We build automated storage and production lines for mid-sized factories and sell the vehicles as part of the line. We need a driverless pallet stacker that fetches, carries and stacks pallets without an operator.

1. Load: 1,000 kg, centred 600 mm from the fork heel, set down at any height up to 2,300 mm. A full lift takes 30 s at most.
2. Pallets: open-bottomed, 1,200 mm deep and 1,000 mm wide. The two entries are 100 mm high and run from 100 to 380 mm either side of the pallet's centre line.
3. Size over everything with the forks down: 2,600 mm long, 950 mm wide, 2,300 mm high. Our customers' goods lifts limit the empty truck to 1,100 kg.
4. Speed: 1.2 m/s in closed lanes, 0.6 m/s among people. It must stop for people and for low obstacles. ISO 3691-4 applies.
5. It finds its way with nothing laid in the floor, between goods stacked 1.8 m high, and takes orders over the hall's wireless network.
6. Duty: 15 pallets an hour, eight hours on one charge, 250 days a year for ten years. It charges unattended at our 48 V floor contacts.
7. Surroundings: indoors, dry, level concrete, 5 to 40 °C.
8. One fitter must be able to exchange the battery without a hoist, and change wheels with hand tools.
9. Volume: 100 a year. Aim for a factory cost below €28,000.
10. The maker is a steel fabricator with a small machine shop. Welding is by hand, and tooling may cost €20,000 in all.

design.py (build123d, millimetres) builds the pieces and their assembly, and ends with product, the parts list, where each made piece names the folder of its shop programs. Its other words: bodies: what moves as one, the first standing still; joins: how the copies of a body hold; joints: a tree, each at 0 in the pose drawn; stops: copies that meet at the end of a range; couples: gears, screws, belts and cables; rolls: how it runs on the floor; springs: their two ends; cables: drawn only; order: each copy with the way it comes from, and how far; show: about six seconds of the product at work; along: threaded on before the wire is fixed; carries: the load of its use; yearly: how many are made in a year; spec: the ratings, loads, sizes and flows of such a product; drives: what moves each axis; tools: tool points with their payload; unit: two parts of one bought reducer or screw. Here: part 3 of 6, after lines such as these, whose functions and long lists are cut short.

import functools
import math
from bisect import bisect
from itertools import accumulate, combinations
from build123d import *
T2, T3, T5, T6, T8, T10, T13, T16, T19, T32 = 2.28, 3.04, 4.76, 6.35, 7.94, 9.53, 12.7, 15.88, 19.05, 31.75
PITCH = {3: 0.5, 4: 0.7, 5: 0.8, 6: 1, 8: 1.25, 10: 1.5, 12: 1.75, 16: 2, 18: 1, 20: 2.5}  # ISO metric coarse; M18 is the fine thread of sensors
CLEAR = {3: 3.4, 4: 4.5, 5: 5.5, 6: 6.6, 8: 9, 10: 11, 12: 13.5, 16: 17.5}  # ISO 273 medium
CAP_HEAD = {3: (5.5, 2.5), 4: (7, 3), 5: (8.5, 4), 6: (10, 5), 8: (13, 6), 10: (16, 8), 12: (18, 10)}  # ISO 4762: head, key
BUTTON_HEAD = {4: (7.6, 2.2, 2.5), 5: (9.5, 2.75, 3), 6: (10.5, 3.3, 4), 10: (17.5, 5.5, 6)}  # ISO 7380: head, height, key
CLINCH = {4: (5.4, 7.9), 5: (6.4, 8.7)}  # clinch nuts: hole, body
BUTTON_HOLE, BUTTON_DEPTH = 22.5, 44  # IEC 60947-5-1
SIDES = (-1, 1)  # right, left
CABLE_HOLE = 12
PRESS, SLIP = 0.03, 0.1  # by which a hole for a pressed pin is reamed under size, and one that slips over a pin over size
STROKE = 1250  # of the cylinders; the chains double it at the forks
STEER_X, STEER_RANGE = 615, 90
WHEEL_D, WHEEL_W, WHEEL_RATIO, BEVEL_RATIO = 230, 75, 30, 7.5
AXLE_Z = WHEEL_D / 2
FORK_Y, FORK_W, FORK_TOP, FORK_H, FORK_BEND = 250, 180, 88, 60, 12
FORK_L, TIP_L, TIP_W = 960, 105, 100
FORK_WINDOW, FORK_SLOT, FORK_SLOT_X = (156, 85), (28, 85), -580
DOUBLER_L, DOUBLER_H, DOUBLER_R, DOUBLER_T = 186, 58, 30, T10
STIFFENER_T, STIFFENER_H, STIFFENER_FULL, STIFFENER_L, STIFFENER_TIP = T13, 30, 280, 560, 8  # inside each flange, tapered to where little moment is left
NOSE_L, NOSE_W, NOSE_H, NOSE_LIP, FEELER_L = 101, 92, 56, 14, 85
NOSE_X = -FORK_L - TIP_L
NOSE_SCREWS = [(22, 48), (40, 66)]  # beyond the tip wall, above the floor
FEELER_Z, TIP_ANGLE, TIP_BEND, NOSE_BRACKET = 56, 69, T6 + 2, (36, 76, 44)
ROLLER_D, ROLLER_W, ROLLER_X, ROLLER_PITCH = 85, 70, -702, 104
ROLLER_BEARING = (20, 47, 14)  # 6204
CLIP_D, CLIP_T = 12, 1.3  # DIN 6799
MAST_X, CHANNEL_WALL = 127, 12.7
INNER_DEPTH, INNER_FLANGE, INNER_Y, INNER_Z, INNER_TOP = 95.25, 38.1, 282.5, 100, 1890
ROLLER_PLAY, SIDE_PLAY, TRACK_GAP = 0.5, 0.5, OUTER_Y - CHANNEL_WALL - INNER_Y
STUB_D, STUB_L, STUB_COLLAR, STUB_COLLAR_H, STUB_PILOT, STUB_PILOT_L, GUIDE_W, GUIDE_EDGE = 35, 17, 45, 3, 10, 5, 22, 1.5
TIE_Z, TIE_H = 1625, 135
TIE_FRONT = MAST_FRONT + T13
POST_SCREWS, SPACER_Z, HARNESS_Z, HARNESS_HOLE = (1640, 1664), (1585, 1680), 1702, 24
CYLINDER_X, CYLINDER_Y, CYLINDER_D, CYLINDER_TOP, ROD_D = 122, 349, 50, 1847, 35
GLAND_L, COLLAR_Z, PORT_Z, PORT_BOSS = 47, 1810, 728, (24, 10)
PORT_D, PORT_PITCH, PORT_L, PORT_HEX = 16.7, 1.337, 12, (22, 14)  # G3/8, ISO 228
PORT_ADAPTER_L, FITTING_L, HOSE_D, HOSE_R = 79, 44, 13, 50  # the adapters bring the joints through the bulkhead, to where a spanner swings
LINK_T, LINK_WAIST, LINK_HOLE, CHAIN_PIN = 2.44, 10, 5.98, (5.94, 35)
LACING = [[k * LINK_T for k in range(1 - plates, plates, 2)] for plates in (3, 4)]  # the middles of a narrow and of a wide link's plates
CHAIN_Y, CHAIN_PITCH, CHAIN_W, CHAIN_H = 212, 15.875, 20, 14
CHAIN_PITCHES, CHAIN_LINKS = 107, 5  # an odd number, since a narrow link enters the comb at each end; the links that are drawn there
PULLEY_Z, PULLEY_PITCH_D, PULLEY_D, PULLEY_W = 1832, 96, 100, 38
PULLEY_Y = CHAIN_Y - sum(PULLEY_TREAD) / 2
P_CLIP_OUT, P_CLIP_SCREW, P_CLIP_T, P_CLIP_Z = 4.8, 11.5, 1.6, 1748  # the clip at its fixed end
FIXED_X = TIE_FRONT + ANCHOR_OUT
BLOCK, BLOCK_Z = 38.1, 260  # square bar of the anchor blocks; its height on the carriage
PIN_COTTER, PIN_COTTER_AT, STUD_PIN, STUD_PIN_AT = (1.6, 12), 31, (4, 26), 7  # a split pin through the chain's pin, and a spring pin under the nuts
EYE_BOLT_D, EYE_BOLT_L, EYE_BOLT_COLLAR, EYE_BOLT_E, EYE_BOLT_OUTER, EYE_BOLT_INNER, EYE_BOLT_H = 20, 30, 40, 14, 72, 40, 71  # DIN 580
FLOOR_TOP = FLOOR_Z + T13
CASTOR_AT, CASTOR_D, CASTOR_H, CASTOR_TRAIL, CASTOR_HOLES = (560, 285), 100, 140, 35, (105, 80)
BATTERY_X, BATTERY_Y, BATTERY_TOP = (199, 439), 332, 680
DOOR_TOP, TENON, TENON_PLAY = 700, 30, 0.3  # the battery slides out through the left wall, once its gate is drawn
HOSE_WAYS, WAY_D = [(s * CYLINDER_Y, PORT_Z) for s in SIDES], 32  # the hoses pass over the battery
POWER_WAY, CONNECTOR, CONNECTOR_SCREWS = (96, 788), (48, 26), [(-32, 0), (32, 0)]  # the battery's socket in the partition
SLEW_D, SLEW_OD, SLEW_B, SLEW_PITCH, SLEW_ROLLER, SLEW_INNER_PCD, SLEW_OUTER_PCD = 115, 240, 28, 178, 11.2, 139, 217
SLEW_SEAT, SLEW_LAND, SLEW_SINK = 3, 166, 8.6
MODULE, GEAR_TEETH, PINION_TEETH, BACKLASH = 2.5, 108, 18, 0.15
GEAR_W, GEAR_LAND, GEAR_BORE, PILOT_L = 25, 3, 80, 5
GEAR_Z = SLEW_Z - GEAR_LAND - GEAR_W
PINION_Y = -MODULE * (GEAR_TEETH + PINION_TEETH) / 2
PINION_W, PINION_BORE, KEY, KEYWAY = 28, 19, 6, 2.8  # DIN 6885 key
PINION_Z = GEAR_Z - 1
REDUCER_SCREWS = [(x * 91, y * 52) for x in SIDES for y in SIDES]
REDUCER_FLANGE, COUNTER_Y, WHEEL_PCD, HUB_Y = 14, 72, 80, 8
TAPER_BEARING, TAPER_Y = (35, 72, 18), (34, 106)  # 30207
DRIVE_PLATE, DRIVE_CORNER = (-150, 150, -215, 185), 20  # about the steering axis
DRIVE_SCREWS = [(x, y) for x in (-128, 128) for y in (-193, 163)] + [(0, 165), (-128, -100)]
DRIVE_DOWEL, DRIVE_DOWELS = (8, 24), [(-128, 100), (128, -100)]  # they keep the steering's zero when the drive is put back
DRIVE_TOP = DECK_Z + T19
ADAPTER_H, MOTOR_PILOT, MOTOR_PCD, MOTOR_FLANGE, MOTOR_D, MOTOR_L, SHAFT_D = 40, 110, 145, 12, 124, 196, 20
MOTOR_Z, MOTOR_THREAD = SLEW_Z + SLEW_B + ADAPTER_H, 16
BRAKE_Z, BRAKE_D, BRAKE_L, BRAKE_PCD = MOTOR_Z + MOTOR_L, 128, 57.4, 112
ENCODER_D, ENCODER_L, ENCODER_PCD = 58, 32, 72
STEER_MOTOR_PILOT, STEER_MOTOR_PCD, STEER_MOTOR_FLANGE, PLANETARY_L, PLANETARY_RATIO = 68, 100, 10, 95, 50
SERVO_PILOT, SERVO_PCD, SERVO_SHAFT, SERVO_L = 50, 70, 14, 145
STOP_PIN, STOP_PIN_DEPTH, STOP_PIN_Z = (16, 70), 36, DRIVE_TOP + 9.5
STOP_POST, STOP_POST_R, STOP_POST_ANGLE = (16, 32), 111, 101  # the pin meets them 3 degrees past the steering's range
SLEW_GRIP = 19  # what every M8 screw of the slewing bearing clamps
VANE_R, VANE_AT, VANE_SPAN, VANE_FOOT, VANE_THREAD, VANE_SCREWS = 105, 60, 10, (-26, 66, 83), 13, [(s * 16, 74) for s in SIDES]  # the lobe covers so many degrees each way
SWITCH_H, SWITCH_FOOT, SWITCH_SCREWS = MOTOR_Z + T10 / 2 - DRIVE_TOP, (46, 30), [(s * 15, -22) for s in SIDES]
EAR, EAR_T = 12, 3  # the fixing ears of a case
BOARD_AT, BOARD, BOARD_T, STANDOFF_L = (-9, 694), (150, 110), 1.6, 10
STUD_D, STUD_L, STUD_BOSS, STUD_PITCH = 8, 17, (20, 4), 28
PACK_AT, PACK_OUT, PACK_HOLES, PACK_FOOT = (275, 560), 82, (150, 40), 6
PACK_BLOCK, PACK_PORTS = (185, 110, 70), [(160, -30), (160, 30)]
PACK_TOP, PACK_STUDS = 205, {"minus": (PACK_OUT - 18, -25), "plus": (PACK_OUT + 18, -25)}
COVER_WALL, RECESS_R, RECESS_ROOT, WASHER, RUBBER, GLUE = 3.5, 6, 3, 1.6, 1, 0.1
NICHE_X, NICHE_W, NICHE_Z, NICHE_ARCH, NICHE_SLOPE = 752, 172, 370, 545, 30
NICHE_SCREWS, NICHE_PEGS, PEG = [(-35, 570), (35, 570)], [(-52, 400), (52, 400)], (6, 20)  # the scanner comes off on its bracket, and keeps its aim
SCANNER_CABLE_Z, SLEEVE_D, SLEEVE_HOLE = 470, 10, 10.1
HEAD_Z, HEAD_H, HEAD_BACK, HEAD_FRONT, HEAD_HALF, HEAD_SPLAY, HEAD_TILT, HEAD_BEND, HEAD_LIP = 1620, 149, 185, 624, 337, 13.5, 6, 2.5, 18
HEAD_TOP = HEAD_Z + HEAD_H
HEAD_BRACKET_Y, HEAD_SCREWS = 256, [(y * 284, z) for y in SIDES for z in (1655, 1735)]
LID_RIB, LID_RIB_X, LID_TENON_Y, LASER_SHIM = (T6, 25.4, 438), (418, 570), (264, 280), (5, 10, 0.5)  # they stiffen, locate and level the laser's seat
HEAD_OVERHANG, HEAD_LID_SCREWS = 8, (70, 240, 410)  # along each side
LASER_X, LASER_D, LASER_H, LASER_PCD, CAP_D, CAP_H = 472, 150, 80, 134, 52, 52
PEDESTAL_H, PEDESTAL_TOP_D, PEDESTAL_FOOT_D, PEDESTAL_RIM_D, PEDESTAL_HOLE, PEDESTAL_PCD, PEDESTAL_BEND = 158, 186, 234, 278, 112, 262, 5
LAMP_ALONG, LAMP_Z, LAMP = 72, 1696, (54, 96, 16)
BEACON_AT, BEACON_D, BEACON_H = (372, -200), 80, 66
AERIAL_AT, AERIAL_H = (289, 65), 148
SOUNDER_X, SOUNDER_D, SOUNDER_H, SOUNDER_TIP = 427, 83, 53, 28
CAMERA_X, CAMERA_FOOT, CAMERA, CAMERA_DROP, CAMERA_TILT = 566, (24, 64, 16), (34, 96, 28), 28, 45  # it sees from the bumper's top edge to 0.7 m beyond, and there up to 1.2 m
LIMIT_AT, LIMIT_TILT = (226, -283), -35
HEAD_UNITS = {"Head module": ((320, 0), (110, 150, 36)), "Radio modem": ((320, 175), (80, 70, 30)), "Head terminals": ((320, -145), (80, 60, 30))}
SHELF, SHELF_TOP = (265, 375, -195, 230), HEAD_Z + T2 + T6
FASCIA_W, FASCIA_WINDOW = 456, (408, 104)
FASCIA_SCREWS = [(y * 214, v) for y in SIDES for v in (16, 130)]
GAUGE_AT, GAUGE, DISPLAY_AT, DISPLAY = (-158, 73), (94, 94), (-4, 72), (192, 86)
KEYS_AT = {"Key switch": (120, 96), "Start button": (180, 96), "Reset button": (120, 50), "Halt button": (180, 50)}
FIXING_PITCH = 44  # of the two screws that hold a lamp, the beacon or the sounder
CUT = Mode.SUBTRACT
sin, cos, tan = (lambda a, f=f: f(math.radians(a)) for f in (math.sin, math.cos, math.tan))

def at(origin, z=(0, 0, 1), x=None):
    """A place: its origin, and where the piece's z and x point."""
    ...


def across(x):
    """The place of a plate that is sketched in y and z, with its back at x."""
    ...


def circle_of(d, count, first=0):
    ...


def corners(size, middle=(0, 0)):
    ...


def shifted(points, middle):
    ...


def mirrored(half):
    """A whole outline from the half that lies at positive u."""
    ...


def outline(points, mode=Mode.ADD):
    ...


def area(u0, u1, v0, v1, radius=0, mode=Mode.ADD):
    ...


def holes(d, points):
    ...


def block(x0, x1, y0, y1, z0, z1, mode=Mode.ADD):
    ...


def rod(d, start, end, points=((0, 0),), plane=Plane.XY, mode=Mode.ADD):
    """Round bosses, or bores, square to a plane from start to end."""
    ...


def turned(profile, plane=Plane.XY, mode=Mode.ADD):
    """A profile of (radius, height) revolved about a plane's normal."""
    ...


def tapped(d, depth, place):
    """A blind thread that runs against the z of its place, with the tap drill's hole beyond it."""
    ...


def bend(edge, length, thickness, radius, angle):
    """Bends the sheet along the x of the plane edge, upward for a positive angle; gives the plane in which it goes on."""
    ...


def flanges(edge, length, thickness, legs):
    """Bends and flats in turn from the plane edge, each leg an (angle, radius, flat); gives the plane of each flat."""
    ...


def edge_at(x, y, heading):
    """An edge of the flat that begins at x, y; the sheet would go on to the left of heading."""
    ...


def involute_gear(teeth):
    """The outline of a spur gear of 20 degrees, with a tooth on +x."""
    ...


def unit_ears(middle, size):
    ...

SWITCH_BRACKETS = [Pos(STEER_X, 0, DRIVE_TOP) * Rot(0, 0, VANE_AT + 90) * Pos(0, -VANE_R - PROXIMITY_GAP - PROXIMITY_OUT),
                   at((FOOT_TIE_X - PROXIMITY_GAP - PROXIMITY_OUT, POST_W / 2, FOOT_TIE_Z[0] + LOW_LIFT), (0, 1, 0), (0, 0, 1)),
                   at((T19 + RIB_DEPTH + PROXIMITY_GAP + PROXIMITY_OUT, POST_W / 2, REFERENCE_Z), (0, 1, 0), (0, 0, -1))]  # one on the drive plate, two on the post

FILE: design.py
def make_fork():
    """A channel that drops over the support leg; the load rollers rise into its window."""
    half = FORK_W / 2 - FORK_BEND - T8
    with BuildPart() as fork:
        with BuildSketch():
            area(-FORK_L, 0, -half, half)
            with Locations((ROLLER_X, 0)):
                RectangleRounded(*FORK_WINDOW, 8, mode=CUT)
            with Locations((FORK_SLOT_X, 0)):
                RectangleRounded(*FORK_SLOT, 8, mode=CUT)
        extrude(amount=T8)
        for edge in (edge_at(-FORK_L, half, 0), edge_at(0, -half, 180)):
            flanges(edge, FORK_L, T8, [(-90, FORK_BEND, FORK_H - FORK_BEND - T8)])
    return fork.part


def make_fork_doubler():
    low = FORK_TOP - FORK_H
    with BuildPart() as doubler:
        with BuildSketch() as flat:
            area(-DOUBLER_L, 0, low, low + DOUBLER_H)
            fillet(flat.vertices().sort_by_distance((-DOUBLER_L, FORK_TOP, 0))[0], DOUBLER_R)
        extrude(amount=DOUBLER_T)
    return doubler.part


def make_fork_stiffener():
    """Welded all along; like flange and doubler, it is welded through to the carriage plate."""
    low = FORK_TOP - FORK_H
    with BuildPart() as stiffener:
        with BuildSketch():
            outline([(0, low), (0, low + STIFFENER_H), (-STIFFENER_FULL, low + STIFFENER_H), (-STIFFENER_L, low + STIFFENER_TIP), (-STIFFENER_L, low)])
        extrude(amount=STIFFENER_T)
    return stiffener.part


def make_tip_plate():
    with BuildPart() as tip:
        with BuildSketch():
            outline([(x, y) for y, x in mirrored([(FORK_W / 2, -FORK_L), (TIP_W / 2, NOSE_X)])])
        extrude(amount=T8)
    return tip.part


def make_tip_wall():
    """The tapered sides of the fork's tip, which butt on the fork's flanges: x up, y across, z toward the heel."""
    height, half = FORK_H - T8, TIP_W / 2 - (TIP_BEND + T6) * tan(TIP_ANGLE / 2)
    leg = (TIP_L - T6 - TIP_BEND * (1 - cos(TIP_ANGLE))) / sin(TIP_ANGLE)
    with BuildPart() as wall:
        block(0, height, -half, half, 0, T6)
        for edge in (edge_at(0, half, 0), edge_at(height, -half, 180)):
            flanges(edge, height, T6, [(TIP_ANGLE, TIP_BEND, leg)])
        rod(CABLE_HOLE, 0, T6, [(FEELER_Z - FORK_TOP + FORK_H, 0)], mode=CUT)
    return wall.part


NOSE_BRACKET_HALF = NOSE_W / 2 - 3 * T3 - 0.15


def make_nose_bracket():
    """A U on the tip wall: x across, y up, z toward the feeler."""
    (low, high, leg), half = NOSE_BRACKET, NOSE_BRACKET_HALF
    with BuildPart() as bracket:
        block(-half, half, low, high, 0, T3)
        for edge in (edge_at(half, high, -90), edge_at(-half, low, 90)):
            flanges(edge, high - low, T3, [(90, T3, leg)])
        rod(CABLE_HOLE, 0, T3, [(0, FEELER_Z)], mode=CUT)
        rod(CLINCH[5][0], -NOSE_W, NOSE_W, [(z, x) for x, z in NOSE_SCREWS], Plane.YZ, CUT)
    return bracket.part


def make_fork_nose():
    """Its top runs on as a lip over the switch; its end is folded in from one side."""
    half, end, drop = NOSE_W / 2 - 2 * T3, 2 * T3 - NOSE_L, NOSE_H - 2 * T3
    with BuildPart() as nose:
        block(-NOSE_L - NOSE_LIP, -0.5, -half, half, 0, T3)
        for edge in (edge_at(end, half, 0), edge_at(-0.5, -half, 180)):
            side, = flanges(edge, -0.5 - end, T3, [(-90, T3, drop)])
        flanges(Plane(side.location * edge_at(-0.5 - end, drop, -90).location), drop - T3, T3, [(-90, T3, 2 * half + T3)])
        rod(CLEAR[5], -NOSE_W, NOSE_W, [(-x, z - FORK_TOP + T3) for x, z in NOSE_SCREWS], Plane.XZ, CUT)
        rod(CLEAR[16], -NOSE_L, end, [(0, FEELER_Z - FORK_TOP + T3)], Plane.YZ, CUT)
    return nose.part


# ---------------------------------------------------------------- drive and steering

STOP_POSTS = [(s * STOP_POST_R * sin(STOP_POST_ANGLE), STOP_POST_R * cos(STOP_POST_ANGLE)) for s in SIDES]
STEER_MOTOR_SCREWS = [(x, y + PINION_Y) for x, y in circle_of(STEER_MOTOR_PCD, 4, 45)]
DRIVE_BORE, POST_FOOT_SCREWS = 190, [(NICHE_X - COVER_WALL - T13 / 2 - STEER_X, y) for y in (-40, 0, 40)]


def make_drive_plate():
    with BuildPart() as plate:
        with BuildSketch():
            area(*DRIVE_PLATE, DRIVE_CORNER)
            holes(DRIVE_BORE, [(0, 0)])
            holes(STEER_MOTOR_PILOT, [(0, PINION_Y)])
            holes(CLEAR[10], DRIVE_SCREWS)
            holes(DRIVE_DOWEL[0] + SLIP, DRIVE_DOWELS)
            holes(8, circle_of(SLEW_OUTER_PCD, 12))
            holes(STOP_POST[0] - PRESS, STOP_POSTS)
            holes(6, STEER_MOTOR_SCREWS)
            holes(5, [(Pos(-STEER_X, 0, -DRIVE_TOP) * SWITCH_BRACKETS[0] * Pos(*p)).position for p in SWITCH_SCREWS])
            holes(CLEAR[6], POST_FOOT_SCREWS)
        extrude(amount=T19)
        rod(SLEW_OD, 0, SLEW_SEAT, mode=CUT)  # H7 seat of the slewing bearing
    return plate.part


def make_scanner_post():
    with BuildPart() as post:
        with BuildSketch():
            outline(mirrored([(72, DRIVE_TOP), (72, NICHE_SCREWS[0][1] - 10), (48, NICHE_SCREWS[0][1] + 14)]))
            holes(6, NICHE_SCREWS)
            holes(PEG[0] + SLIP, NICHE_PEGS)
            holes(HARNESS_HOLE, [(0, SCANNER_CABLE_Z)])
        extrude(amount=T13)
        for _, y in POST_FOOT_SCREWS:
            tapped(6, 13, at((y, DRIVE_TOP, T13 / 2), (0, -1, 0)))
    return post.part


def gear_blank_profile():
    tip, pilot, land = MODULE * (GEAR_TEETH + 2) / 2, SLEW_D / 2 - 0.015, GEAR_W + GEAR_LAND
    return ([(tip, 0), (tip, GEAR_W), (SLEW_LAND / 2, GEAR_W), (SLEW_LAND / 2, land), (pilot, land), (pilot, land + PILOT_L - 1), (pilot - 1, land + PILOT_L)],
            [(GEAR_BORE / 2 + 1, 0), (GEAR_BORE / 2, 1), (GEAR_BORE / 2, land + PILOT_L)])


def make_ring_gear():
    rim, bore = gear_blank_profile()
    with BuildPart() as gear:
        extrude(involute_gear(GEAR_TEETH), GEAR_W, (0, 0, 1))
        turned([(0, GEAR_W), *rim[2:], (0, rim[-1][1])])
        turned([(0, 0), *bore, (0, bore[-1][1])], mode=CUT)
        rod(CLEAR[8], 0, GEAR_W + GEAR_LAND, circle_of(SLEW_INNER_PCD, 6, 30), mode=CUT)
        rod(14, 0, GEAR_W + GEAR_LAND - SLEW_GRIP, circle_of(SLEW_INNER_PCD, 6, 30), mode=CUT)
        rod(12, 0, GEAR_W, REDUCER_SCREWS, mode=CUT)
    return gear.part


def pinion_blank_profile():
    tip, bore = MODULE * (PINION_TEETH + 2) / 2, PINION_BORE / 2
    return [(tip, 0), (tip, PINION_W)], [(bore, 0), (bore, PINION_W - 0.5), (bore + 0.5, PINION_W)]


def make_pinion():
    bore = pinion_blank_profile()[1]
    with BuildPart() as pinion:
        extrude(involute_gear(PINION_TEETH), PINION_W, (0, 0, 1))
        turned([(0, 0), *bore, (0, PINION_W)], mode=CUT)
        block(0, PINION_BORE / 2 + KEYWAY, -KEY / 2, KEY / 2, 0, PINION_W, CUT)
    return pinion.part


def motor_adapter_profile():
    pilot, rim, seat = SLEW_D / 2 - 0.015, SLEW_LAND / 2, MOTOR_PILOT / 2
    return ([(pilot - 1, -PILOT_L), (pilot, 1 - PILOT_L), (pilot, 0), (rim, 0), (rim, ADAPTER_H - 1), (rim - 1, ADAPTER_H)],
            [(GEAR_BORE / 2, -PILOT_L), (GEAR_BORE / 2, ADAPTER_H - PILOT_L), (seat, ADAPTER_H - PILOT_L), (seat, ADAPTER_H - 0.5), (seat + 0.5, ADAPTER_H)])


def make_motor_adapter():
    rim, bore = motor_adapter_profile()
    with BuildPart() as adapter:
        turned(rim + bore[::-1])
        rod(CLEAR[8], 0, ADAPTER_H, circle_of(SLEW_INNER_PCD, 6), mode=CUT)
        rod(14, SLEW_GRIP, ADAPTER_H, circle_of(SLEW_INNER_PCD, 6), mode=CUT)
        for x, y in circle_of(MOTOR_PCD, 4, 45):
            tapped(8, MOTOR_THREAD, Pos(x, y, ADAPTER_H))
        for x, y in VANE_SCREWS:
            tapped(5, VANE_THREAD, Pos(x, y, ADAPTER_H))
        rod(STOP_PIN[0] - PRESS, -SLEW_LAND, -GEAR_BORE / 4, [(0, STOP_PIN_Z - MOTOR_Z + ADAPTER_H)], Plane.XZ, CUT)
    return adapter.part


def make_steering_vane():
    """Lies on the motor adapter, beside the motor's flange."""
    (end, inner, outer), first, last = VANE_FOOT, VANE_AT - VANE_SPAN, VANE_AT + VANE_SPAN
    with BuildPart() as vane:
        with BuildSketch():
            with BuildLine():
                lobe = CenterArc((0, 0), VANE_R, first, last - first)
                Polyline(lobe @ 1, (outer / tan(last), outer), (end, outer), (end, inner), (inner / tan(first), inner), lobe @ 0)
            make_face()
            holes(CLEAR[5], VANE_SCREWS)
        extrude(amount=T10, dir=(0, 0, 1))
    return vane.part


# ---------------------------------------------------------------- head

HEAD_R = HEAD_BEND + T2
HEAD_FLOOR = (TIE_FRONT, HEAD_FRONT - HEAD_R)
HEAD_SIDE_L, HEAD_SIDE_H = (HEAD_FLOOR[1] - HEAD_FLOOR[0]) / cos(HEAD_SPLAY), HEAD_H - T2 - 2 * HEAD_R


def head_half(x, inset=0):
    return HEAD_HALF - (x - HEAD_BACK) * tan(HEAD_SPLAY) - inset / cos(HEAD_SPLAY)


def on_head_side(along, inset, side):
    """x and y of a point that lies along the head's side, inset from its outer face."""
    x = HEAD_FLOOR[0] + along * cos(HEAD_SPLAY) + (HEAD_R - inset) * sin(HEAD_SPLAY)
    return x, side * head_half(x, inset)


HEAD_LID_HOLES = [on_head_side(along, HEAD_R + 11, s) for s in SIDES for along in HEAD_LID_SCREWS]
LAMP_PLACES = [at((*on_head_side(LAMP_ALONG, 0, s), LAMP_Z), (sin(HEAD_SPLAY), s * cos(HEAD_SPLAY), 0), (-s * cos(HEAD_SPLAY), sin(HEAD_SPLAY), 0)) for s in SIDES]
FASCIA_PLACE = at((HEAD_FLOOR[1] + HEAD_R * tan(45 - HEAD_TILT / 2), 0, HEAD_Z), (cos(HEAD_TILT), 0, -sin(HEAD_TILT)))
FIXINGS = [(0, s * FIXING_PITCH / 2) for s in SIDES]


def make_head_tray():
    """One blank: floor, splayed sides with lips, and the frame of the fascia."""
    back, front = HEAD_FLOOR
    with BuildPart() as tray:
        with BuildSketch():
            outline([(back, 0), (front, 0), (front, head_half(front, HEAD_R)), (back, head_half(back, HEAD_R))])
            area(back - 10, FIXED_X + 24, CHAIN_Y - 22, CHAIN_Y + 22, 6, CUT)
        extrude(amount=T2)
        side = bend(edge_at(back, head_half(back, HEAD_R), -HEAD_SPLAY), HEAD_SIDE_L, T2, HEAD_BEND, 90)
        top = HEAD_SIDE_L + 3 + HEAD_SIDE_H * tan(HEAD_TILT)
        with BuildSketch(side):
            outline([(0, 0), (HEAD_SIDE_L, 0), (HEAD_SIDE_L, 3), (HEAD_SIDE_L + 3, 3), (top, HEAD_SIDE_H), (-HEAD_OVERHANG, HEAD_SIDE_H), (-HEAD_OVERHANG, 3), (0, 3)])
        extrude(amount=T2)
        flanges(Plane(side.location * Pos(-HEAD_OVERHANG, HEAD_SIDE_H)), top + HEAD_OVERHANG, T2, [(90, HEAD_BEND, HEAD_LIP)])
        mirror(about=Plane.XZ)
        flanges(edge_at(front, FASCIA_W / 2 - 6, -90), FASCIA_W - 12, T2, [(90 - HEAD_TILT, HEAD_BEND, HEAD_SIDE_H)])
        lower = Pos(0, 0, -HEAD_Z)
        fascia = Plane(lower * FASCIA_PLACE)
        with BuildSketch(fascia):
            with Locations((0, GAUGE_AT[1])):
                RectangleRounded(*FASCIA_WINDOW, 4)
        extrude(amount=-T2, mode=CUT)
        rod(CLINCH[4][0], -T2, 0, FASCIA_SCREWS, fascia, CUT)
        for place in LAMP_PLACES:
            rod(CLEAR[4], -T2, 0, FIXINGS, Plane(lower * place), CUT)
            rod(CABLE_HOLE, -T2, 0, plane=Plane(lower * place), mode=CUT)
        rod(CLINCH[4][0], HEAD_H - 2 * T2, HEAD_H, HEAD_LID_HOLES, mode=CUT)
        rod(CLEAR[4], 0, T2, shifted(FIXINGS, (SOUNDER_X, 0)) + shifted(FIXINGS, (CAMERA_X, 0)), mode=CUT)
        rod(CABLE_HOLE, 0, T2, [(SOUNDER_X, 0), (CAMERA_X, 0)], mode=CUT)
    return tray.part


def make_head_shelf():
    """Welded onto the tray's floor, so that no screw shows underneath."""
    with BuildPart() as shelf:
        with BuildSketch():
            area(*SHELF, 6)
            holes(4, [p for unit in HEAD_UNITS.values() for p in unit_ears(*unit)])
        extrude(amount=T6)
    return shelf.part


def make_head_bracket():
    """Welded into each rear corner of the tray; its tenon locates the lid."""
    side, low, high = head_half(TIE_FRONT + T6, T2), HEAD_Z + T2, TIE_Z + TIE_H
    with BuildPart() as bracket:
        with BuildSketch():
            outline([(HEAD_BRACKET_Y, low), (side - 5, low), (side, low + 5), (side, high), (HEAD_BRACKET_Y, high)])
            area(*LID_TENON_Y, high, HEAD_TOP)
            holes(CLEAR[8], HEAD_SCREWS[2:])
        extrude(amount=T6)
    return bracket.part


PEDESTAL_SCREWS = shifted(circle_of(PEDESTAL_PCD, 3), (LASER_X, 0))
AERIALS = [(AERIAL_AT[0], s * AERIAL_AT[1]) for s in SIDES]
LIMIT_SCREWS = [(LIMIT_AT[0] + 23, LIMIT_AT[1] + s * 10) for s in SIDES]
LIMIT_WAY = (LIMIT_AT[0] + 85, LIMIT_AT[1] + 30)


def make_head_lid():
    back, front = HEAD_BACK + 2, HEAD_FRONT + (HEAD_H - T2) * tan(HEAD_TILT) - 1
    with BuildPart() as lid:
        with BuildSketch():
            outline([(x, y) for y, x in mirrored([(head_half(back), back), (head_half(front), front)])])
            for side in SIDES:
                area(back - 10, FIXED_X + 20, side * (PULLEY_Y - 3), side * (PULLEY_Y + PULLEY_W + 3), 5, CUT)
                area(TIE_FRONT - TENON_PLAY, TIE_FRONT + T6 + TENON_PLAY, side * (LID_TENON_Y[0] - TENON_PLAY), side * (LID_TENON_Y[1] + TENON_PLAY), mode=CUT)
            area(back - 10, TIE_FRONT + BLOCK + 3, -BLOCK / 2 - 3, BLOCK / 2 + 3, 3, CUT)
            holes(CLEAR[4], HEAD_LID_HOLES + shifted(FIXINGS, BEACON_AT))
            holes(CABLE_HOLE, [BEACON_AT, LIMIT_WAY])
            holes(CLEAR[12], AERIALS)
            holes(WAY_D, [(LASER_X, 0)])
            holes(CLINCH[5][0], PEDESTAL_SCREWS)
            holes(CLINCH[4][0], LIMIT_SCREWS)
        extrude(amount=T2)
    return lid.part


def make_lid_rib():
    with BuildPart() as rib:
        with BuildSketch():
            Rectangle(*LID_RIB[:2])
        extrude(amount=LID_RIB[2] / 2, both=True)
    return rib.part


GAUGE_SCREWS, DISPLAY_SCREWS = [(0, s * (GAUGE[1] / 2 - 6)) for s in SIDES], [(s * (DISPLAY[0] / 2 - 7), 0) for s in SIDES]
GAUGE_BODY, DISPLAY_BODY = (68, 68), (162, 66)


def make_fascia():
    with BuildPart() as fascia:
        with BuildSketch():
            area(-FASCIA_W / 2, FASCIA_W / 2, 1, HEAD_H, 3)
            for middle, size, screws in ((GAUGE_AT, GAUGE_BODY, GAUGE_SCREWS), (DISPLAY_AT, DISPLAY_BODY, DISPLAY_SCREWS)):
                with Locations(middle):
                    Rectangle(size[0] + 1, size[1] + 1, mode=CUT)
                holes(CLEAR[3], shifted(screws, middle))
            holes(BUTTON_HOLE, KEYS_AT.values())
            holes(CLEAR[4], FASCIA_SCREWS)
        extrude(amount=T2)
    return fascia.part


def pedestal_inside():
    """The corners of the pedestal's inner face, from its axis to its rim."""
    top = PEDESTAL_H - T2
    return [(PEDESTAL_HOLE / 2, top), (PEDESTAL_TOP_D / 2 - T2, top), (PEDESTAL_FOOT_D / 2 - T2, 0), (PEDESTAL_RIM_D / 2, 0)]

def make_pedestal():
    inside = pedestal_inside()
    shift = T2 * tan(math.degrees(math.atan2(inside[1][1], inside[2][0] - inside[1][0])) / 2)
    outside = [(r + shift * (0 < k < 3), z + T2) for k, (r, z) in enumerate(inside)]
    with BuildPart() as pedestal:
        with BuildSketch(Plane.XZ) as section:
            outline(inside + outside[::-1])
            for point, radius in ((inside[1], 0), (outside[1], T2), (inside[2], T2), (outside[2], 0)):
                fillet(section.vertices().sort_by_distance((*point, 0))[0], PEDESTAL_BEND + radius)
        revolve(axis=Axis.Z)
        rod(CLEAR[5], 0, T2, circle_of(PEDESTAL_PCD, 3), mode=CUT)
        rod(CLEAR[5], PEDESTAL_H - T2, PEDESTAL_H, circle_of(LASER_PCD, 3, 60), mode=CUT)
    return pedestal.part


# ---------------------------------------------------------------- bought: fasteners and bearings

def hexagon(across_flats, z0, z1, mode=Mode.ADD):
    face = Face(Wire.make_polygon([(*p, z0) for p in circle_of(across_flats / cos(30), 6)]))
    extrude(face, z1 - z0, (0, 0, 1), mode=mode)


@functools.cache
def make_cap_screw(d, length):
    head, key = CAP_HEAD[d]
    with BuildPart() as screw:
        turned([(0, -length), (d / 2 - 0.4, -length), (d / 2, 0.4 - length), (d / 2, 0), (head / 2, 0), (head / 2, 0.9 * d), (head / 2 - 0.1 * d, d), (0, d)])
        hexagon(key, 0.45 * d, d, CUT)
    return screw.part


@functools.cache
def make_button_screw(d, length):
    head, height, key = BUTTON_HEAD[d]
    with BuildPart() as screw:
        turned([(0, -length), (d / 2 - 0.4, -length), (d / 2, 0.4 - length), (d / 2, 0), (head / 2, 0), (head / 2, 0.15 * height), (0.42 * head, 0.6 * height), (0.24 * head, height), (0, height)])
        hexagon(key, 0.35 * height, height, CUT)
    return screw.part


def make_thumb_screw():
    with BuildPart() as screw:
        turned([(0, -12), (1.6, -12), (2, -11.6), (2, 0), (7.6, 0), (8, 0.4), (8, 3.1), (7.6, 3.5), (0, 3.5)])
        with PolarLocations(8, 24):
            Box(0.8, 0.8, 8, rotation=(0, 0, 45), mode=CUT)
    return screw.part


@functools.cache
def make_nut(d, across_flats, height):
    with BuildPart() as nut:
        hexagon(across_flats, 0, height)
        rod(d, 0, height, mode=CUT)
    return nut.part


@functools.cache
def make_ring(bore, outside, width):
    """A washer, a shim, a seal or one ring of a bearing."""
    with BuildPart() as ring:
        rod(outside, 0, width)
        rod(bore, 0, width, mode=CUT)
    return ring.part


def make_inner_ring(bearing):
    return make_ring(bearing[0], bearing[0] + 8.6, bearing[2])


def make_outer_ring(bearing):
    return make_ring(bearing[0] + 8.7, bearing[1], bearing[2])


def make_ball_ring(bearing, outer):
    """A ring of a ball bearing; the row of balls is drawn as a ridge on the inner one"""
    (bore, outside, width), gap = bearing, 0.05 * outer
    land, crest = bore / 2 + 5.8 + gap, (bore + outside) / 4 + 3 + gap
    race = [(land, 0), (land, 0.3 * width - gap), (crest, 0.3 * width - gap), (crest, 0.7 * width + gap), (land, 0.7 * width + gap), (land, width)]
    with BuildPart() as ring:
        turned([*race, *(((outside if outer else bore) / 2, z) for z in (width, 0))])
    return ring.part


def make_dowel(d, length):
    with BuildPart() as pin:
        turned([(0, 0), (0.4 * d, 0), (d / 2, 0.1 * d), (d / 2, length - 0.1 * d), (0.4 * d, length), (0, length)])
    return pin.part


def make_spring_pin(d, length):
    with BuildPart() as pin:
        turned([(0.3 * d, 0), (0.4 * d, 0), (d / 2, 0.2 * d), (d / 2, length - 0.2 * d), (0.4 * d, length), (0.3 * d, length)])
        block(-0.06 * d, 0.06 * d, 0, d, 0, length, CUT)
    return pin.part


def make_split_pin(d, length, through):
    """Its eye stands on z = 0; the legs of half-round wire pass down through a pin, and are opened along x."""
    wire, gap, eye, opened = 0.88 * d, 0.01 * d, 0.45 * d, 60
    with BuildPart() as pin:
        with BuildSketch() as section:
            Circle(wire / 2)
            area(-wire, gap, -wire, wire, mode=CUT)
        with BuildLine(Plane.XZ) as leg:
            edge = Line((gap, 0), (gap, -through))
            edge = JernArc(edge @ 1, edge % 1, wire, opened)
            Line(edge @ 1, edge @ 1 + (edge % 1) * (length - through - wire))
        sweep(section.sketch, path=leg.line)
        extrude(section.sketch, amount=0.6 * d)
        mirror(about=Plane.YZ)
        with Locations(Location((0, 0, 1.1 * d), (90, 0, 0))):
            Torus(eye + wire / 4, wire / 3)
    return pin.part


def make_chain_pin():
    d, length = CHAIN_PIN
    with BuildPart() as pin:
        turned([(0, -2), (4.5, -2), (4.5, 0), (d / 2, 0), (d / 2, length - 1), (d / 2 - 1, length), (0, length)])
        rod(PIN_COTTER[0], -d, d, [(0, PIN_COTTER_AT)], Plane.YZ, CUT)
    return pin.part


@functools.cache
def make_clinch_nut(d):
    with BuildPart() as nut:
        turned([(d / 2, -0.9), (CLINCH[d][0] / 2, -0.9), (CLINCH[d][0] / 2, 0), (CLINCH[d][1] / 2, 0), (CLINCH[d][1] / 2, 2), (d / 2, 2)])
    return nut.part


def make_clip():
    with BuildPart() as clip:
        rod(23, 0, CLIP_T)
        rod(CLIP_D, 0, CLIP_T, mode=CUT)
        block(0, 12, -5.2, 5.2, 0, CLIP_T, CUT)
    return clip.part


def make_standoff():
    with BuildPart() as standoff:
        hexagon(5.5, 0, STANDOFF_L)
        rod(3, -6, 0)
        rod(3, STANDOFF_L - 7, STANDOFF_L, mode=CUT)
    return standoff.part


def make_eye_bolt():
    wire, middle = (EYE_BOLT_OUTER - EYE_BOLT_INNER) / 2, EYE_BOLT_H - EYE_BOLT_OUTER / 2
    with BuildPart() as bolt:
        Cylinder(EYE_BOLT_D / 2, EYE_BOLT_L, align=(Align.CENTER, Align.CENTER, Align.MAX))
        chamfer(bolt.faces().sort_by(Axis.Z)[0].edges(), PITCH[EYE_BOLT_D] * 0.6)
        Cylinder(EYE_BOLT_COLLAR / 2, 0.45 * EYE_BOLT_E, align=(Align.CENTER, Align.CENTER, Align.MIN))
        with Locations((0, 0, 0.45 * EYE_BOLT_E)):
            Cone(0.49 * EYE_BOLT_COLLAR, 0.28 * wire, 0.55 * EYE_BOLT_E, align=(Align.CENTER, Align.CENTER, Align.MIN))
        with Locations(Location((0, 0, middle), (90, 0, 0))):
            Torus(EYE_BOLT_OUTER / 2 - wire / 2, wire / 2)
    return bolt.part


def make_ring_nut():
    """DIN 582 M6."""
    with BuildPart() as eye:
        turned([(0, 0), (8.5, 0), (8.5, 5), (6, 9), (0, 9)])
        with Locations(Location((0, 0, 19), (0, 90, 0))):
            Torus(11, 3)
        rod(6, 0, 12, mode=CUT)
    return eye.part


def make_p_clip():
    """The cable runs along y, and the screw lies toward +x."""
    with BuildPart() as clip:
        rod(2 * P_CLIP_OUT, -6, 6, [(0, P_CLIP_OUT)], Plane.XZ)
        block(0, P_CLIP_SCREW + 6, -6, 6, 0, P_CLIP_T)
        rod(5, -6, 6, [(0, P_CLIP_OUT)], Plane.XZ, CUT)
        rod(5.3, 0, P_CLIP_T, [(P_CLIP_SCREW, 0)], mode=CUT)
    return clip.part


# ---------------------------------------------------------------- bought: wheels, mast rollers, cylinders, chain

def make_load_roller():
    seat, width, half = ROLLER_BEARING[1] / 2 - 0.007, ROLLER_BEARING[2], ROLLER_W / 2
    end = [(seat - 3, half - width), (seat, half - width), (seat, half), (ROLLER_D / 2 - 2, half), (ROLLER_D / 2, half - 2)]
    with BuildPart() as roller:
        turned([*end, *((r, -z) for r, z in reversed(end))])
    return roller.part


def make_castor_head():
    with BuildPart() as head:
        with BuildSketch(Plane.XY.offset(CASTOR_H - 6)):
            RectangleRounded(CASTOR_HOLES[0] + 25, CASTOR_HOLES[1] + 25, 10)
            holes(CLEAR[8], corners(CASTOR_HOLES))
        extrude(amount=6)
        turned([(0, CASTOR_H - 6), (12, CASTOR_H - 6), (12, CASTOR_H - 24), (18, CASTOR_H - 24), (18, CASTOR_H - 27), (0, CASTOR_H - 27)])  # king pin
    return head.part


def make_castor_fork():
    """It trails toward -x. Its arms swing against a spring, which keeps the drive wheel loaded; they are drawn rigid"""
    axle = (-CASTOR_TRAIL, CASTOR_D / 2)
    with BuildPart() as fork:
        with BuildSketch(Plane.XZ):
            outline([(30, CASTOR_H - 18), (-34, CASTOR_H - 18), (axle[0] - 16, axle[1]), (axle[0] - 8, axle[1] - 14), (axle[0] + 10, axle[1] - 14), (30, CASTOR_H - 55)])
        extrude(amount=27, both=True)
        block(-CASTOR_D, CASTOR_D, -22, 22, 0, CASTOR_H - 23.95, CUT)
        rod(76, CASTOR_H - 18, CASTOR_H - 6.05)
        rod(24.1, CASTOR_H - 30, CASTOR_H, mode=CUT)
        rod(15, -27, 27, [axle], Plane.XZ)
        rod(24, -22, 22, [(17, CASTOR_H - 45)], Plane.XZ)  # spring
    return fork.part


def make_castor_wheel():
    r = CASTOR_D / 2
    end = [(7.55, 21.9), (15, 21.9), (15, 14), (r - 14, 14), (r - 14, 20), (r - 3, 20), (r, 16)]
    with BuildPart() as wheel:
        turned([*end, *((u, -z) for u, z in reversed(end))])
    return wheel.part


def make_guide_hub():
    """The inner ring of a mast roller; its rolling elements are drawn as a ridge"""
    with BuildPart() as hub:
        turned([(STUB_D / 2, 0), (23, 0), (23, 6), (26, 6), (26, 16), (23, 16), (23, GUIDE_W), (STUB_D / 2, GUIDE_W)])
    return hub.part


def make_guide_tyre(depth):
    r = (depth - 2 * CHANNEL_WALL - ROLLER_PLAY) / 2
    with BuildPart() as tyre:
        turned([(23.05, 0), (r - GUIDE_EDGE, 0), (r, GUIDE_EDGE), (r, GUIDE_W - GUIDE_EDGE), (r - GUIDE_EDGE, GUIDE_W), (23.05, GUIDE_W), (23.05, 16.05), (26.05, 16.05), (26.05, 5.95), (23.05, 5.95)])
    return tyre.part


PLUNGER_Z = CYLINDER_TOP - GLAND_L - STROKE - 30


def make_cylinder_barrel():
    r = CYLINDER_D / 2
    with BuildPart() as barrel:
        turned([(0, FLOOR_TOP), (r, FLOOR_TOP), (r, CYLINDER_TOP - 2), (r - 2, CYLINDER_TOP), (ROD_D / 2 + 0.04, CYLINDER_TOP), (ROD_D / 2 + 0.04, CYLINDER_TOP - GLAND_L),
                (r - 4, CYLINDER_TOP - GLAND_L), (r - 4, PLUNGER_Z), (0, PLUNGER_Z)])
        rod(12, FLOOR_TOP, FLOOR_TOP + 24, mode=CUT)
        rod(PORT_BOSS[0], r - 3.5, r + PORT_BOSS[1], [(0, PORT_Z)], Plane.YZ)
        turned([(0, -PORT_L - 3), (3, -PORT_L - 3), (3, -PORT_L), (PORT_D / 2, -PORT_L), (PORT_D / 2, 0), (0, 0)], Plane(across(r + PORT_BOSS[1]) * Pos(0, PORT_Z)), CUT)  # port with the burst valve
    return barrel.part


def make_port_adapter():
    with BuildPart() as adapter:
        rod(PORT_D, 1 - PORT_L, 0)
        rod(20, 0, PORT_ADAPTER_L)
        hexagon(PORT_HEX[0], PORT_ADAPTER_L - PORT_HEX[1], PORT_ADAPTER_L)
        rod(PORT_D, PORT_ADAPTER_L - PORT_L, PORT_ADAPTER_L, mode=CUT)
        rod(8, -PORT_L, PORT_ADAPTER_L, mode=CUT)
    return adapter.part


def make_hose_fitting():
    """Stud, swivel and ferrule."""
    with BuildPart() as fitting:
        rod(PORT_D, 1 - PORT_L, 0)
        hexagon(PORT_HEX[0], 0, PORT_HEX[1])
        rod(HOSE_D + 5, PORT_HEX[1], FITTING_L)
        rod(5, -PORT_L, FITTING_L, mode=CUT)
    return fitting.part


def make_cylinder_rod():
    with BuildPart() as plunger:
        rod(ROD_D, PLUNGER_Z, INNER_TOP)
        rod(CYLINDER_D - 8.08, PLUNGER_Z, PLUNGER_Z + 30)  # guide ring, and the stop against the gland
        rod(10, INNER_TOP - 24, INNER_TOP, mode=CUT)
    return plunger.part


def make_chain_end():
    """The links next to an anchor, which never bend round the pulley; the first is narrow."""
    pins = [(0, k * CHAIN_PITCH) for k in range(CHAIN_LINKS + 1)]
    with BuildPart() as chain:
        rod(CHAIN_PIN[0], -CHAIN_W / 2, CHAIN_W / 2, pins[1:], Plane.XZ)
        for k, (low, high) in enumerate(zip(pins, pins[1:])):
            with BuildSketch(*(Plane.XZ.offset(y - LINK_T / 2) for y in LACING[k % 2])):
                with Locations(low, high):
                    Circle(CHAIN_H / 2)
                area(-LINK_WAIST / 2, LINK_WAIST / 2, low[1], high[1])
            extrude(amount=LINK_T)
        rod(LINK_HOLE, -CHAIN_W / 2, CHAIN_W / 2, pins[:1], Plane.XZ, CUT)
    return chain.part


def studs(points, z):
    """Power terminals: a seat for the lug, and the thread."""
    rod(STUD_BOSS[0], z, z + STUD_BOSS[1], points)
    rod(STUD_D, z, z + STUD_BOSS[1] + STUD_L, points)


def make_power_pack():
    """Motor over valve block over tank; x points away from the partition."""
    axis, (end, wide, high) = [(PACK_OUT, 0)], PACK_BLOCK
    with BuildPart() as pack:
        block(0, PACK_FOOT, -PACK_HOLES[0] / 2 - 12, PACK_HOLES[0] / 2 + 12, -35, 35)
        block(PACK_FOOT, end, -wide / 2, wide / 2, -high / 2, high / 2)
        rod(PORT_D, high / 2 - PORT_L, high / 2, PACK_PORTS, mode=CUT)
        rod(114, 35, PACK_TOP, axis)
        with BuildSketch(Plane.XY.offset(-35)):
            area(PACK_OUT - 75, PACK_OUT + 75, -75, 75, 20)
        extrude(amount=-180)  # the plungers take 2.4 l of its oil
        rod(32, end, end + 40, [(-25, 0)], Plane.YZ)  # lowering valve
        rod(16, end + 40, end + 52, [(-25, 0)], Plane.YZ)  # and its knob, to lower by hand
        rod(20, end, end + 20, [(25, 0)], Plane.YZ)  # relief valve
        studs(PACK_STUDS.values(), PACK_TOP)
        rod(CLEAR[8], 0, PACK_FOOT, corners(PACK_HOLES), Plane.YZ, CUT)
    return pack.part


# ---------------------------------------------------------------- bought: drive

AXLE = Plane(at((0, 0, AXLE_Z), (0, 1, 0)))
HELICAL_Z, INPUT_TOP, SHAFT_L = (243, 260), 345, 50


def make_slew_outer_ring():
    p, h, c, r = SLEW_PITCH / 2, SLEW_ROLLER * 0.707, SLEW_B / 2, SLEW_OD / 2 - 0.04
    with BuildPart() as ring:
        turned([(p + 0.25, 0), (r, 0), (r, SLEW_B - 1), (r - 1, SLEW_B), (p + 0.25, SLEW_B), (p + 0.25, c + h), (p + 0.25 + h, c), (p + 0.25, c - h)])
        rod(CLEAR[8], 0, SLEW_B, circle_of(SLEW_OUTER_PCD, 12), mode=CUT)
        rod(14, 0, SLEW_SINK, circle_of(SLEW_OUTER_PCD, 12), mode=CUT)
    return ring.part


def make_slew_inner_ring():
    p, h, c = SLEW_PITCH / 2, SLEW_ROLLER * 0.707, SLEW_B / 2
    with BuildPart() as ring:
        turned([(SLEW_D / 2, 0), (p - 0.25, 0), (p - 0.25, c - h), (p, c - h), (p + h, c), (p, c + h), (p - 0.25, c + h), (p - 0.25, SLEW_B), (SLEW_D / 2, SLEW_B)])
        rod(8, 0, SLEW_B, circle_of(SLEW_INNER_PCD, 12), mode=CUT)
    return ring.part


def make_reducer_case():
    counter, (bore, outside, width) = [(0, COUNTER_Y)], TAPER_BEARING
    with BuildPart() as case:
        rod(236, GEAR_Z - REDUCER_FLANGE, GEAR_Z)
        rod(GEAR_BORE - 0.04, GEAR_Z, GEAR_Z + 30)
        rod(60, 236, GEAR_Z)
        rod(132, 236, GEAR_Z - 1, counter)
        rod(64, AXLE_Z + 60, 236, counter)
        turned([(0, 24), (44, 24), (44, 44), (80, 44), (80, 96), (44, 96), (44, 130), (0, 130)], AXLE)
        seats = [(bore / 2, TAPER_Y[0]), (outside / 2, TAPER_Y[0]), (outside / 2, TAPER_Y[0] + width), (33, TAPER_Y[0] + width), (33, 53), (72, 53), (72, 88), (33, 88),
                 (33, TAPER_Y[1]), (outside / 2, TAPER_Y[1]), (outside / 2, TAPER_Y[1] + width), (33, TAPER_Y[1] + width), (33, 126), (0, 126)]
        turned([(0, 24), (26, 24), (26, 31), (22, 31), (22, 33), (33, 33), (33, TAPER_Y[0]), *seats[1:]], AXLE, CUT)
        rod(120, HELICAL_Z[0] - 0.1, HELICAL_Z[1] + 0.1, counter, mode=CUT)
        rod(33, HELICAL_Z[0] - 0.1, HELICAL_Z[1] + 0.1, mode=CUT)
        rod(24.08, AXLE_Z + 60, HELICAL_Z[1] + 7, counter, mode=CUT)
        rod(25.08, HELICAL_Z[0], GEAR_Z + 30, mode=CUT)
        rod(CLEAR[12], GEAR_Z - REDUCER_FLANGE, GEAR_Z, REDUCER_SCREWS, mode=CUT)
    return case.part


HELICAL_R = COUNTER_Y / (1 + WHEEL_RATIO / BEVEL_RATIO)


def make_reducer_input():
    """The helical pinion, drawn at its pitch circle, and the sleeve for the motor's shaft."""
    with BuildPart() as shaft:
        rod(2 * HELICAL_R - 0.1, *HELICAL_Z)
        rod(25, HELICAL_Z[1], GEAR_Z + 31)
        rod(36, GEAR_Z + 31, INPUT_TOP)
        rod(SHAFT_D, MOTOR_Z - SHAFT_L - 2, INPUT_TOP, mode=CUT)
        block(0, SHAFT_D / 2 + KEYWAY, -KEY / 2, KEY / 2, MOTOR_Z - SHAFT_L - 2, INPUT_TOP, CUT)
    return shaft.part


def make_reducer_countershaft():
    """Helical wheel above, bevel pinion below."""
    wheel = COUNTER_Y - HELICAL_R - 0.05
    with BuildPart() as shaft:
        turned([(0, AXLE_Z + 46), (46 / BEVEL_RATIO, AXLE_Z + 46), (66 / BEVEL_RATIO, AXLE_Z + 66), (8, AXLE_Z + 70), (12, AXLE_Z + 74), (12, HELICAL_Z[0]), (wheel, HELICAL_Z[0]),
                (wheel, HELICAL_Z[1]), (12, HELICAL_Z[1]), (12, HELICAL_Z[1] + 6), (0, HELICAL_Z[1] + 6)])
    return shaft.part


def make_reducer_axle():
    """Hub flange, axle and crown wheel."""
    r, face = TAPER_BEARING[0] / 2, lambda radius: COUNTER_Y - radius / BEVEL_RATIO - 0.1
    with BuildPart() as axle:
        turned([(0, 0), (24.98, 0), (24.98, HUB_Y), (52, HUB_Y), (52, 22), (r, 22), (r, 54), (66, 54), (66, face(66)), (46, face(46)), (46, 61), (r, 61), (r, 125), (0, 125)])
        rod(10, HUB_Y, 22, circle_of(WHEEL_PCD, 5), mode=CUT)
    return axle.part


def make_taper_cup():
    with BuildPart() as cup:
        turned([(30, 0), (TAPER_BEARING[1] / 2, 0), (TAPER_BEARING[1] / 2, TAPER_BEARING[2]), (32.5, TAPER_BEARING[2])])
    return cup.part


def make_taper_cone():
    with BuildPart() as cone:
        turned([(TAPER_BEARING[0] / 2, 0), (29.95, 0), (32.45, TAPER_BEARING[2]), (TAPER_BEARING[0] / 2, TAPER_BEARING[2])])
    return cone.part


def make_wheel_centre():
    half = WHEEL_W / 2
    with BuildPart() as centre:
        turned([(25, HUB_Y - 12), (86, HUB_Y - 12), (90, -half), (98, -half), (98, half), (90, half), (86, HUB_Y), (25, HUB_Y)])
        rod(CLEAR[10], -half, half, circle_of(WHEEL_PCD, 5), mode=CUT)
    return centre.part


def make_wheel_tyre():
    half, r = WHEEL_W / 2, WHEEL_D / 2
    with BuildPart() as tyre:
        turned([(98, -half), (r - 5, -half), (r, 5 - half), (r, half - 5), (r - 5, half), (98, half)])
    return tyre.part


def make_motor_housing():
    with BuildPart() as housing:
        with BuildSketch():
            RectangleRounded(130, 130, 12)
            holes(CLEAR[8], circle_of(MOTOR_PCD, 4, 45))
        extrude(amount=MOTOR_FLANGE)
        rod(MOTOR_PILOT - 0.04, -3.5, 0)
        rod(MOTOR_D, MOTOR_FLANGE, MOTOR_L)
        block(-90, -55, -28, 28, MOTOR_L - 70, MOTOR_L - 15)  # terminal box
        rod(MOTOR_D - 10, 22, MOTOR_L - 22, mode=CUT)
        rod(SHAFT_D + 5.08, -4, MOTOR_L, mode=CUT)
        rod(6, MOTOR_L - 16, MOTOR_L, circle_of(BRAKE_PCD, 3), mode=CUT)
    return housing.part


def make_motor_stator():
    with BuildPart() as stator:
        turned([(35.5, 45), (38, 45), (38, 26), (53, 26), (53, 45), (MOTOR_D / 2 - 5, 45), (MOTOR_D / 2 - 5, MOTOR_L - 45), (53, MOTOR_L - 45), (53, MOTOR_L - 26), (38, MOTOR_L - 26),
                (38, MOTOR_L - 45), (35.5, MOTOR_L - 45)])
    return stator.part


def make_motor_rotor():
    r, top = SHAFT_D / 2, MOTOR_L + BRAKE_L
    with BuildPart() as rotor:
        turned([(0, -SHAFT_L), (r, -SHAFT_L), (r, -3), (r + 2.5, -3), (r + 2.5, 22.1), (18, 22.1), (18, 45), (35, 45), (35, MOTOR_L - 45), (18, MOTOR_L - 45), (18, MOTOR_L - 22.1),
                (r + 2.5, MOTOR_L - 22.1), (r + 2.5, MOTOR_L + 9), (r, MOTOR_L + 9), (r, top - 20), (5, top - 20), (5, top + 20), (0, top + 20)])
        for z in (2 - SHAFT_L, MOTOR_L + 9):
            block(0, r + 2.5, -KEY / 2, KEY / 2, z, z + 20)
    return rotor.part


def make_brake_body():
    """Flange, armature and coil body, with three sleeves past the disc, and the lever of the hand release."""
    with BuildPart() as brake:
        rod(BRAKE_D, 0, 9)
        rod(BRAKE_D, 18, BRAKE_L)
        rod(10, 9, 18, circle_of(BRAKE_PCD, 3))
        block(-9, 9, BRAKE_D / 2 - 2, BRAKE_D / 2 + 8, 20, BRAKE_L + 6)
        rod(8, BRAKE_L, BRAKE_L + 40, [(0, BRAKE_D / 2 + 4)])
        rod(14, BRAKE_L + 30, BRAKE_L + 48, [(0, BRAKE_D / 2 + 4)])
        rod(35, 0, BRAKE_L, mode=CUT)
        rod(6.4, 0, BRAKE_L, circle_of(BRAKE_PCD, 3), mode=CUT)
        rod(4, BRAKE_L - 8, BRAKE_L, circle_of(ENCODER_PCD, 2, 90), mode=CUT)
    return brake.part


def make_brake_disc():
    with BuildPart() as disc:
        rod(BRAKE_PCD - 12, 9.05, 17.95)
        rod(34, 9, 29)
        rod(SHAFT_D, 9, 29, mode=CUT)
        block(0, SHAFT_D / 2 + KEYWAY, -KEY / 2, KEY / 2, 9, 29, CUT)
    return disc.part


def make_encoder_body():
    with BuildPart() as encoder:
        with BuildSketch():
            SlotCenterToCenter(ENCODER_PCD, 14, rotation=90)
            holes(CLEAR[4], circle_of(ENCODER_PCD, 2, 90))
        extrude(amount=EAR_T)
        rod(ENCODER_D, 0, ENCODER_L)
        turned([(0, 0), (8.05, 0), (8.05, 11.9), (24, 11.9), (24, 14.1), (8.05, 14.1), (8.05, 22), (0, 22)], mode=CUT)
    return encoder.part


def make_encoder_disc():
    with BuildPart() as disc:
        turned([(5, 1), (8, 1), (8, 12), (23, 12), (23, 14), (8, 14), (8, 19), (5, 19)])
    return disc.part


STEER_NOSE = PINION_Z + PINION_W + 5 - DRIVE_TOP
PLANETS = (22, 52)  # where the planetary stages lie, over the drive plate


def make_planetary_case():
    with BuildPart() as case:
        with BuildSketch():
            RectangleRounded(88, 88, 8)
            holes(CLEAR[6], circle_of(STEER_MOTOR_PCD, 4, 45))
        extrude(amount=STEER_MOTOR_FLANGE)
        rod(STEER_MOTOR_PILOT - 0.04, STEER_NOSE, 0)
        rod(80, STEER_MOTOR_FLANGE, PLANETARY_L)
        turned([(0, STEER_NOSE), (12.55, STEER_NOSE), (12.55, 9.95), (30.05, 9.95), (30.05, PLANETS[1] + 0.05), (13.05, PLANETS[1] + 0.05), (13.05, PLANETARY_L - 4), (SERVO_PILOT / 2, PLANETARY_L - 4),
                (SERVO_PILOT / 2, PLANETARY_L), (0, PLANETARY_L)], mode=CUT)
        rod(5, PLANETARY_L - 12, PLANETARY_L, circle_of(SERVO_PCD, 4, 45), mode=CUT)
    return case.part


def make_planetary_output():
    """Shaft and carrier; the planets are drawn at their pitch circles."""
    low, shoulder = PINION_Z + 0.5 - DRIVE_TOP, PINION_Z + PINION_W - DRIVE_TOP
    with BuildPart() as shaft:
        turned([(0, low), (PINION_BORE / 2 - 0.01, low), (PINION_BORE / 2 - 0.01, shoulder), (12.5, shoulder), (12.5, 10), (30, 10), (30, PLANETS[0]), (0, PLANETS[0])])
        rod(24.8, *PLANETS, circle_of(35, 3))
        block(0, PINION_BORE / 2 + 2.5, 0.01 - KEY / 2, KEY / 2 - 0.01, low + 2, shoulder - 2)
        rod(6, low, low + 18, mode=CUT)
    return shaft.part


def make_planetary_input():
    with BuildPart() as sun:
        rod(10, PLANETS[0] + 0.05, PLANETS[1] + 1)
        rod(26, PLANETS[1] + 1, PLANETARY_L - 3)
        rod(SERVO_SHAFT, PLANETARY_L - 32, PLANETARY_L, mode=CUT)
        block(0, SERVO_SHAFT / 2 + 2.3, -2.5, 2.5, PLANETARY_L - 32, PLANETARY_L, CUT)
    return sun.part


def make_servo_housing():
    """The cap at its end holds the absolute encoder."""
    with BuildPart() as housing:
        with BuildSketch():
            RectangleRounded(60, 60, 5)
            holes(CLEAR[5], circle_of(SERVO_PCD, 4, 45))
        extrude(amount=8)
        rod(SERVO_PILOT - 0.04, -3, 0)
        rod(58, 8, SERVO_L)
        rod(53, 14, SERVO_L - 40, mode=CUT)
        rod(SERVO_SHAFT + 1.08, -3, SERVO_L - 15, mode=CUT)
    return housing.part


def make_servo_stator():
    with BuildPart() as stator:
        turned([(15.5, 20), (26.5, 20), (26.5, SERVO_L - 46), (15.5, SERVO_L - 46)])
    return stator.part


def make_servo_rotor():
    r = SERVO_SHAFT / 2
    with BuildPart() as rotor:
        turned([(0, -30), (r, -30), (r, -3), (r + 0.5, -3), (r + 0.5, 14.1), (15, 14.1), (15, SERVO_L - 40.1), (r + 0.5, SERVO_L - 40.1), (r + 0.5, SERVO_L - 16), (0, SERVO_L - 16)])
        block(0, r + 2, -2.5, 2.5, -28, -8)
    return rotor.part


# ---------------------------------------------------------------- bought: electrics and sensors

BATTERY_POLES = [(BATTERY_X[0] + 81, POWER_WAY[0] + s * 60) for s in SIDES]
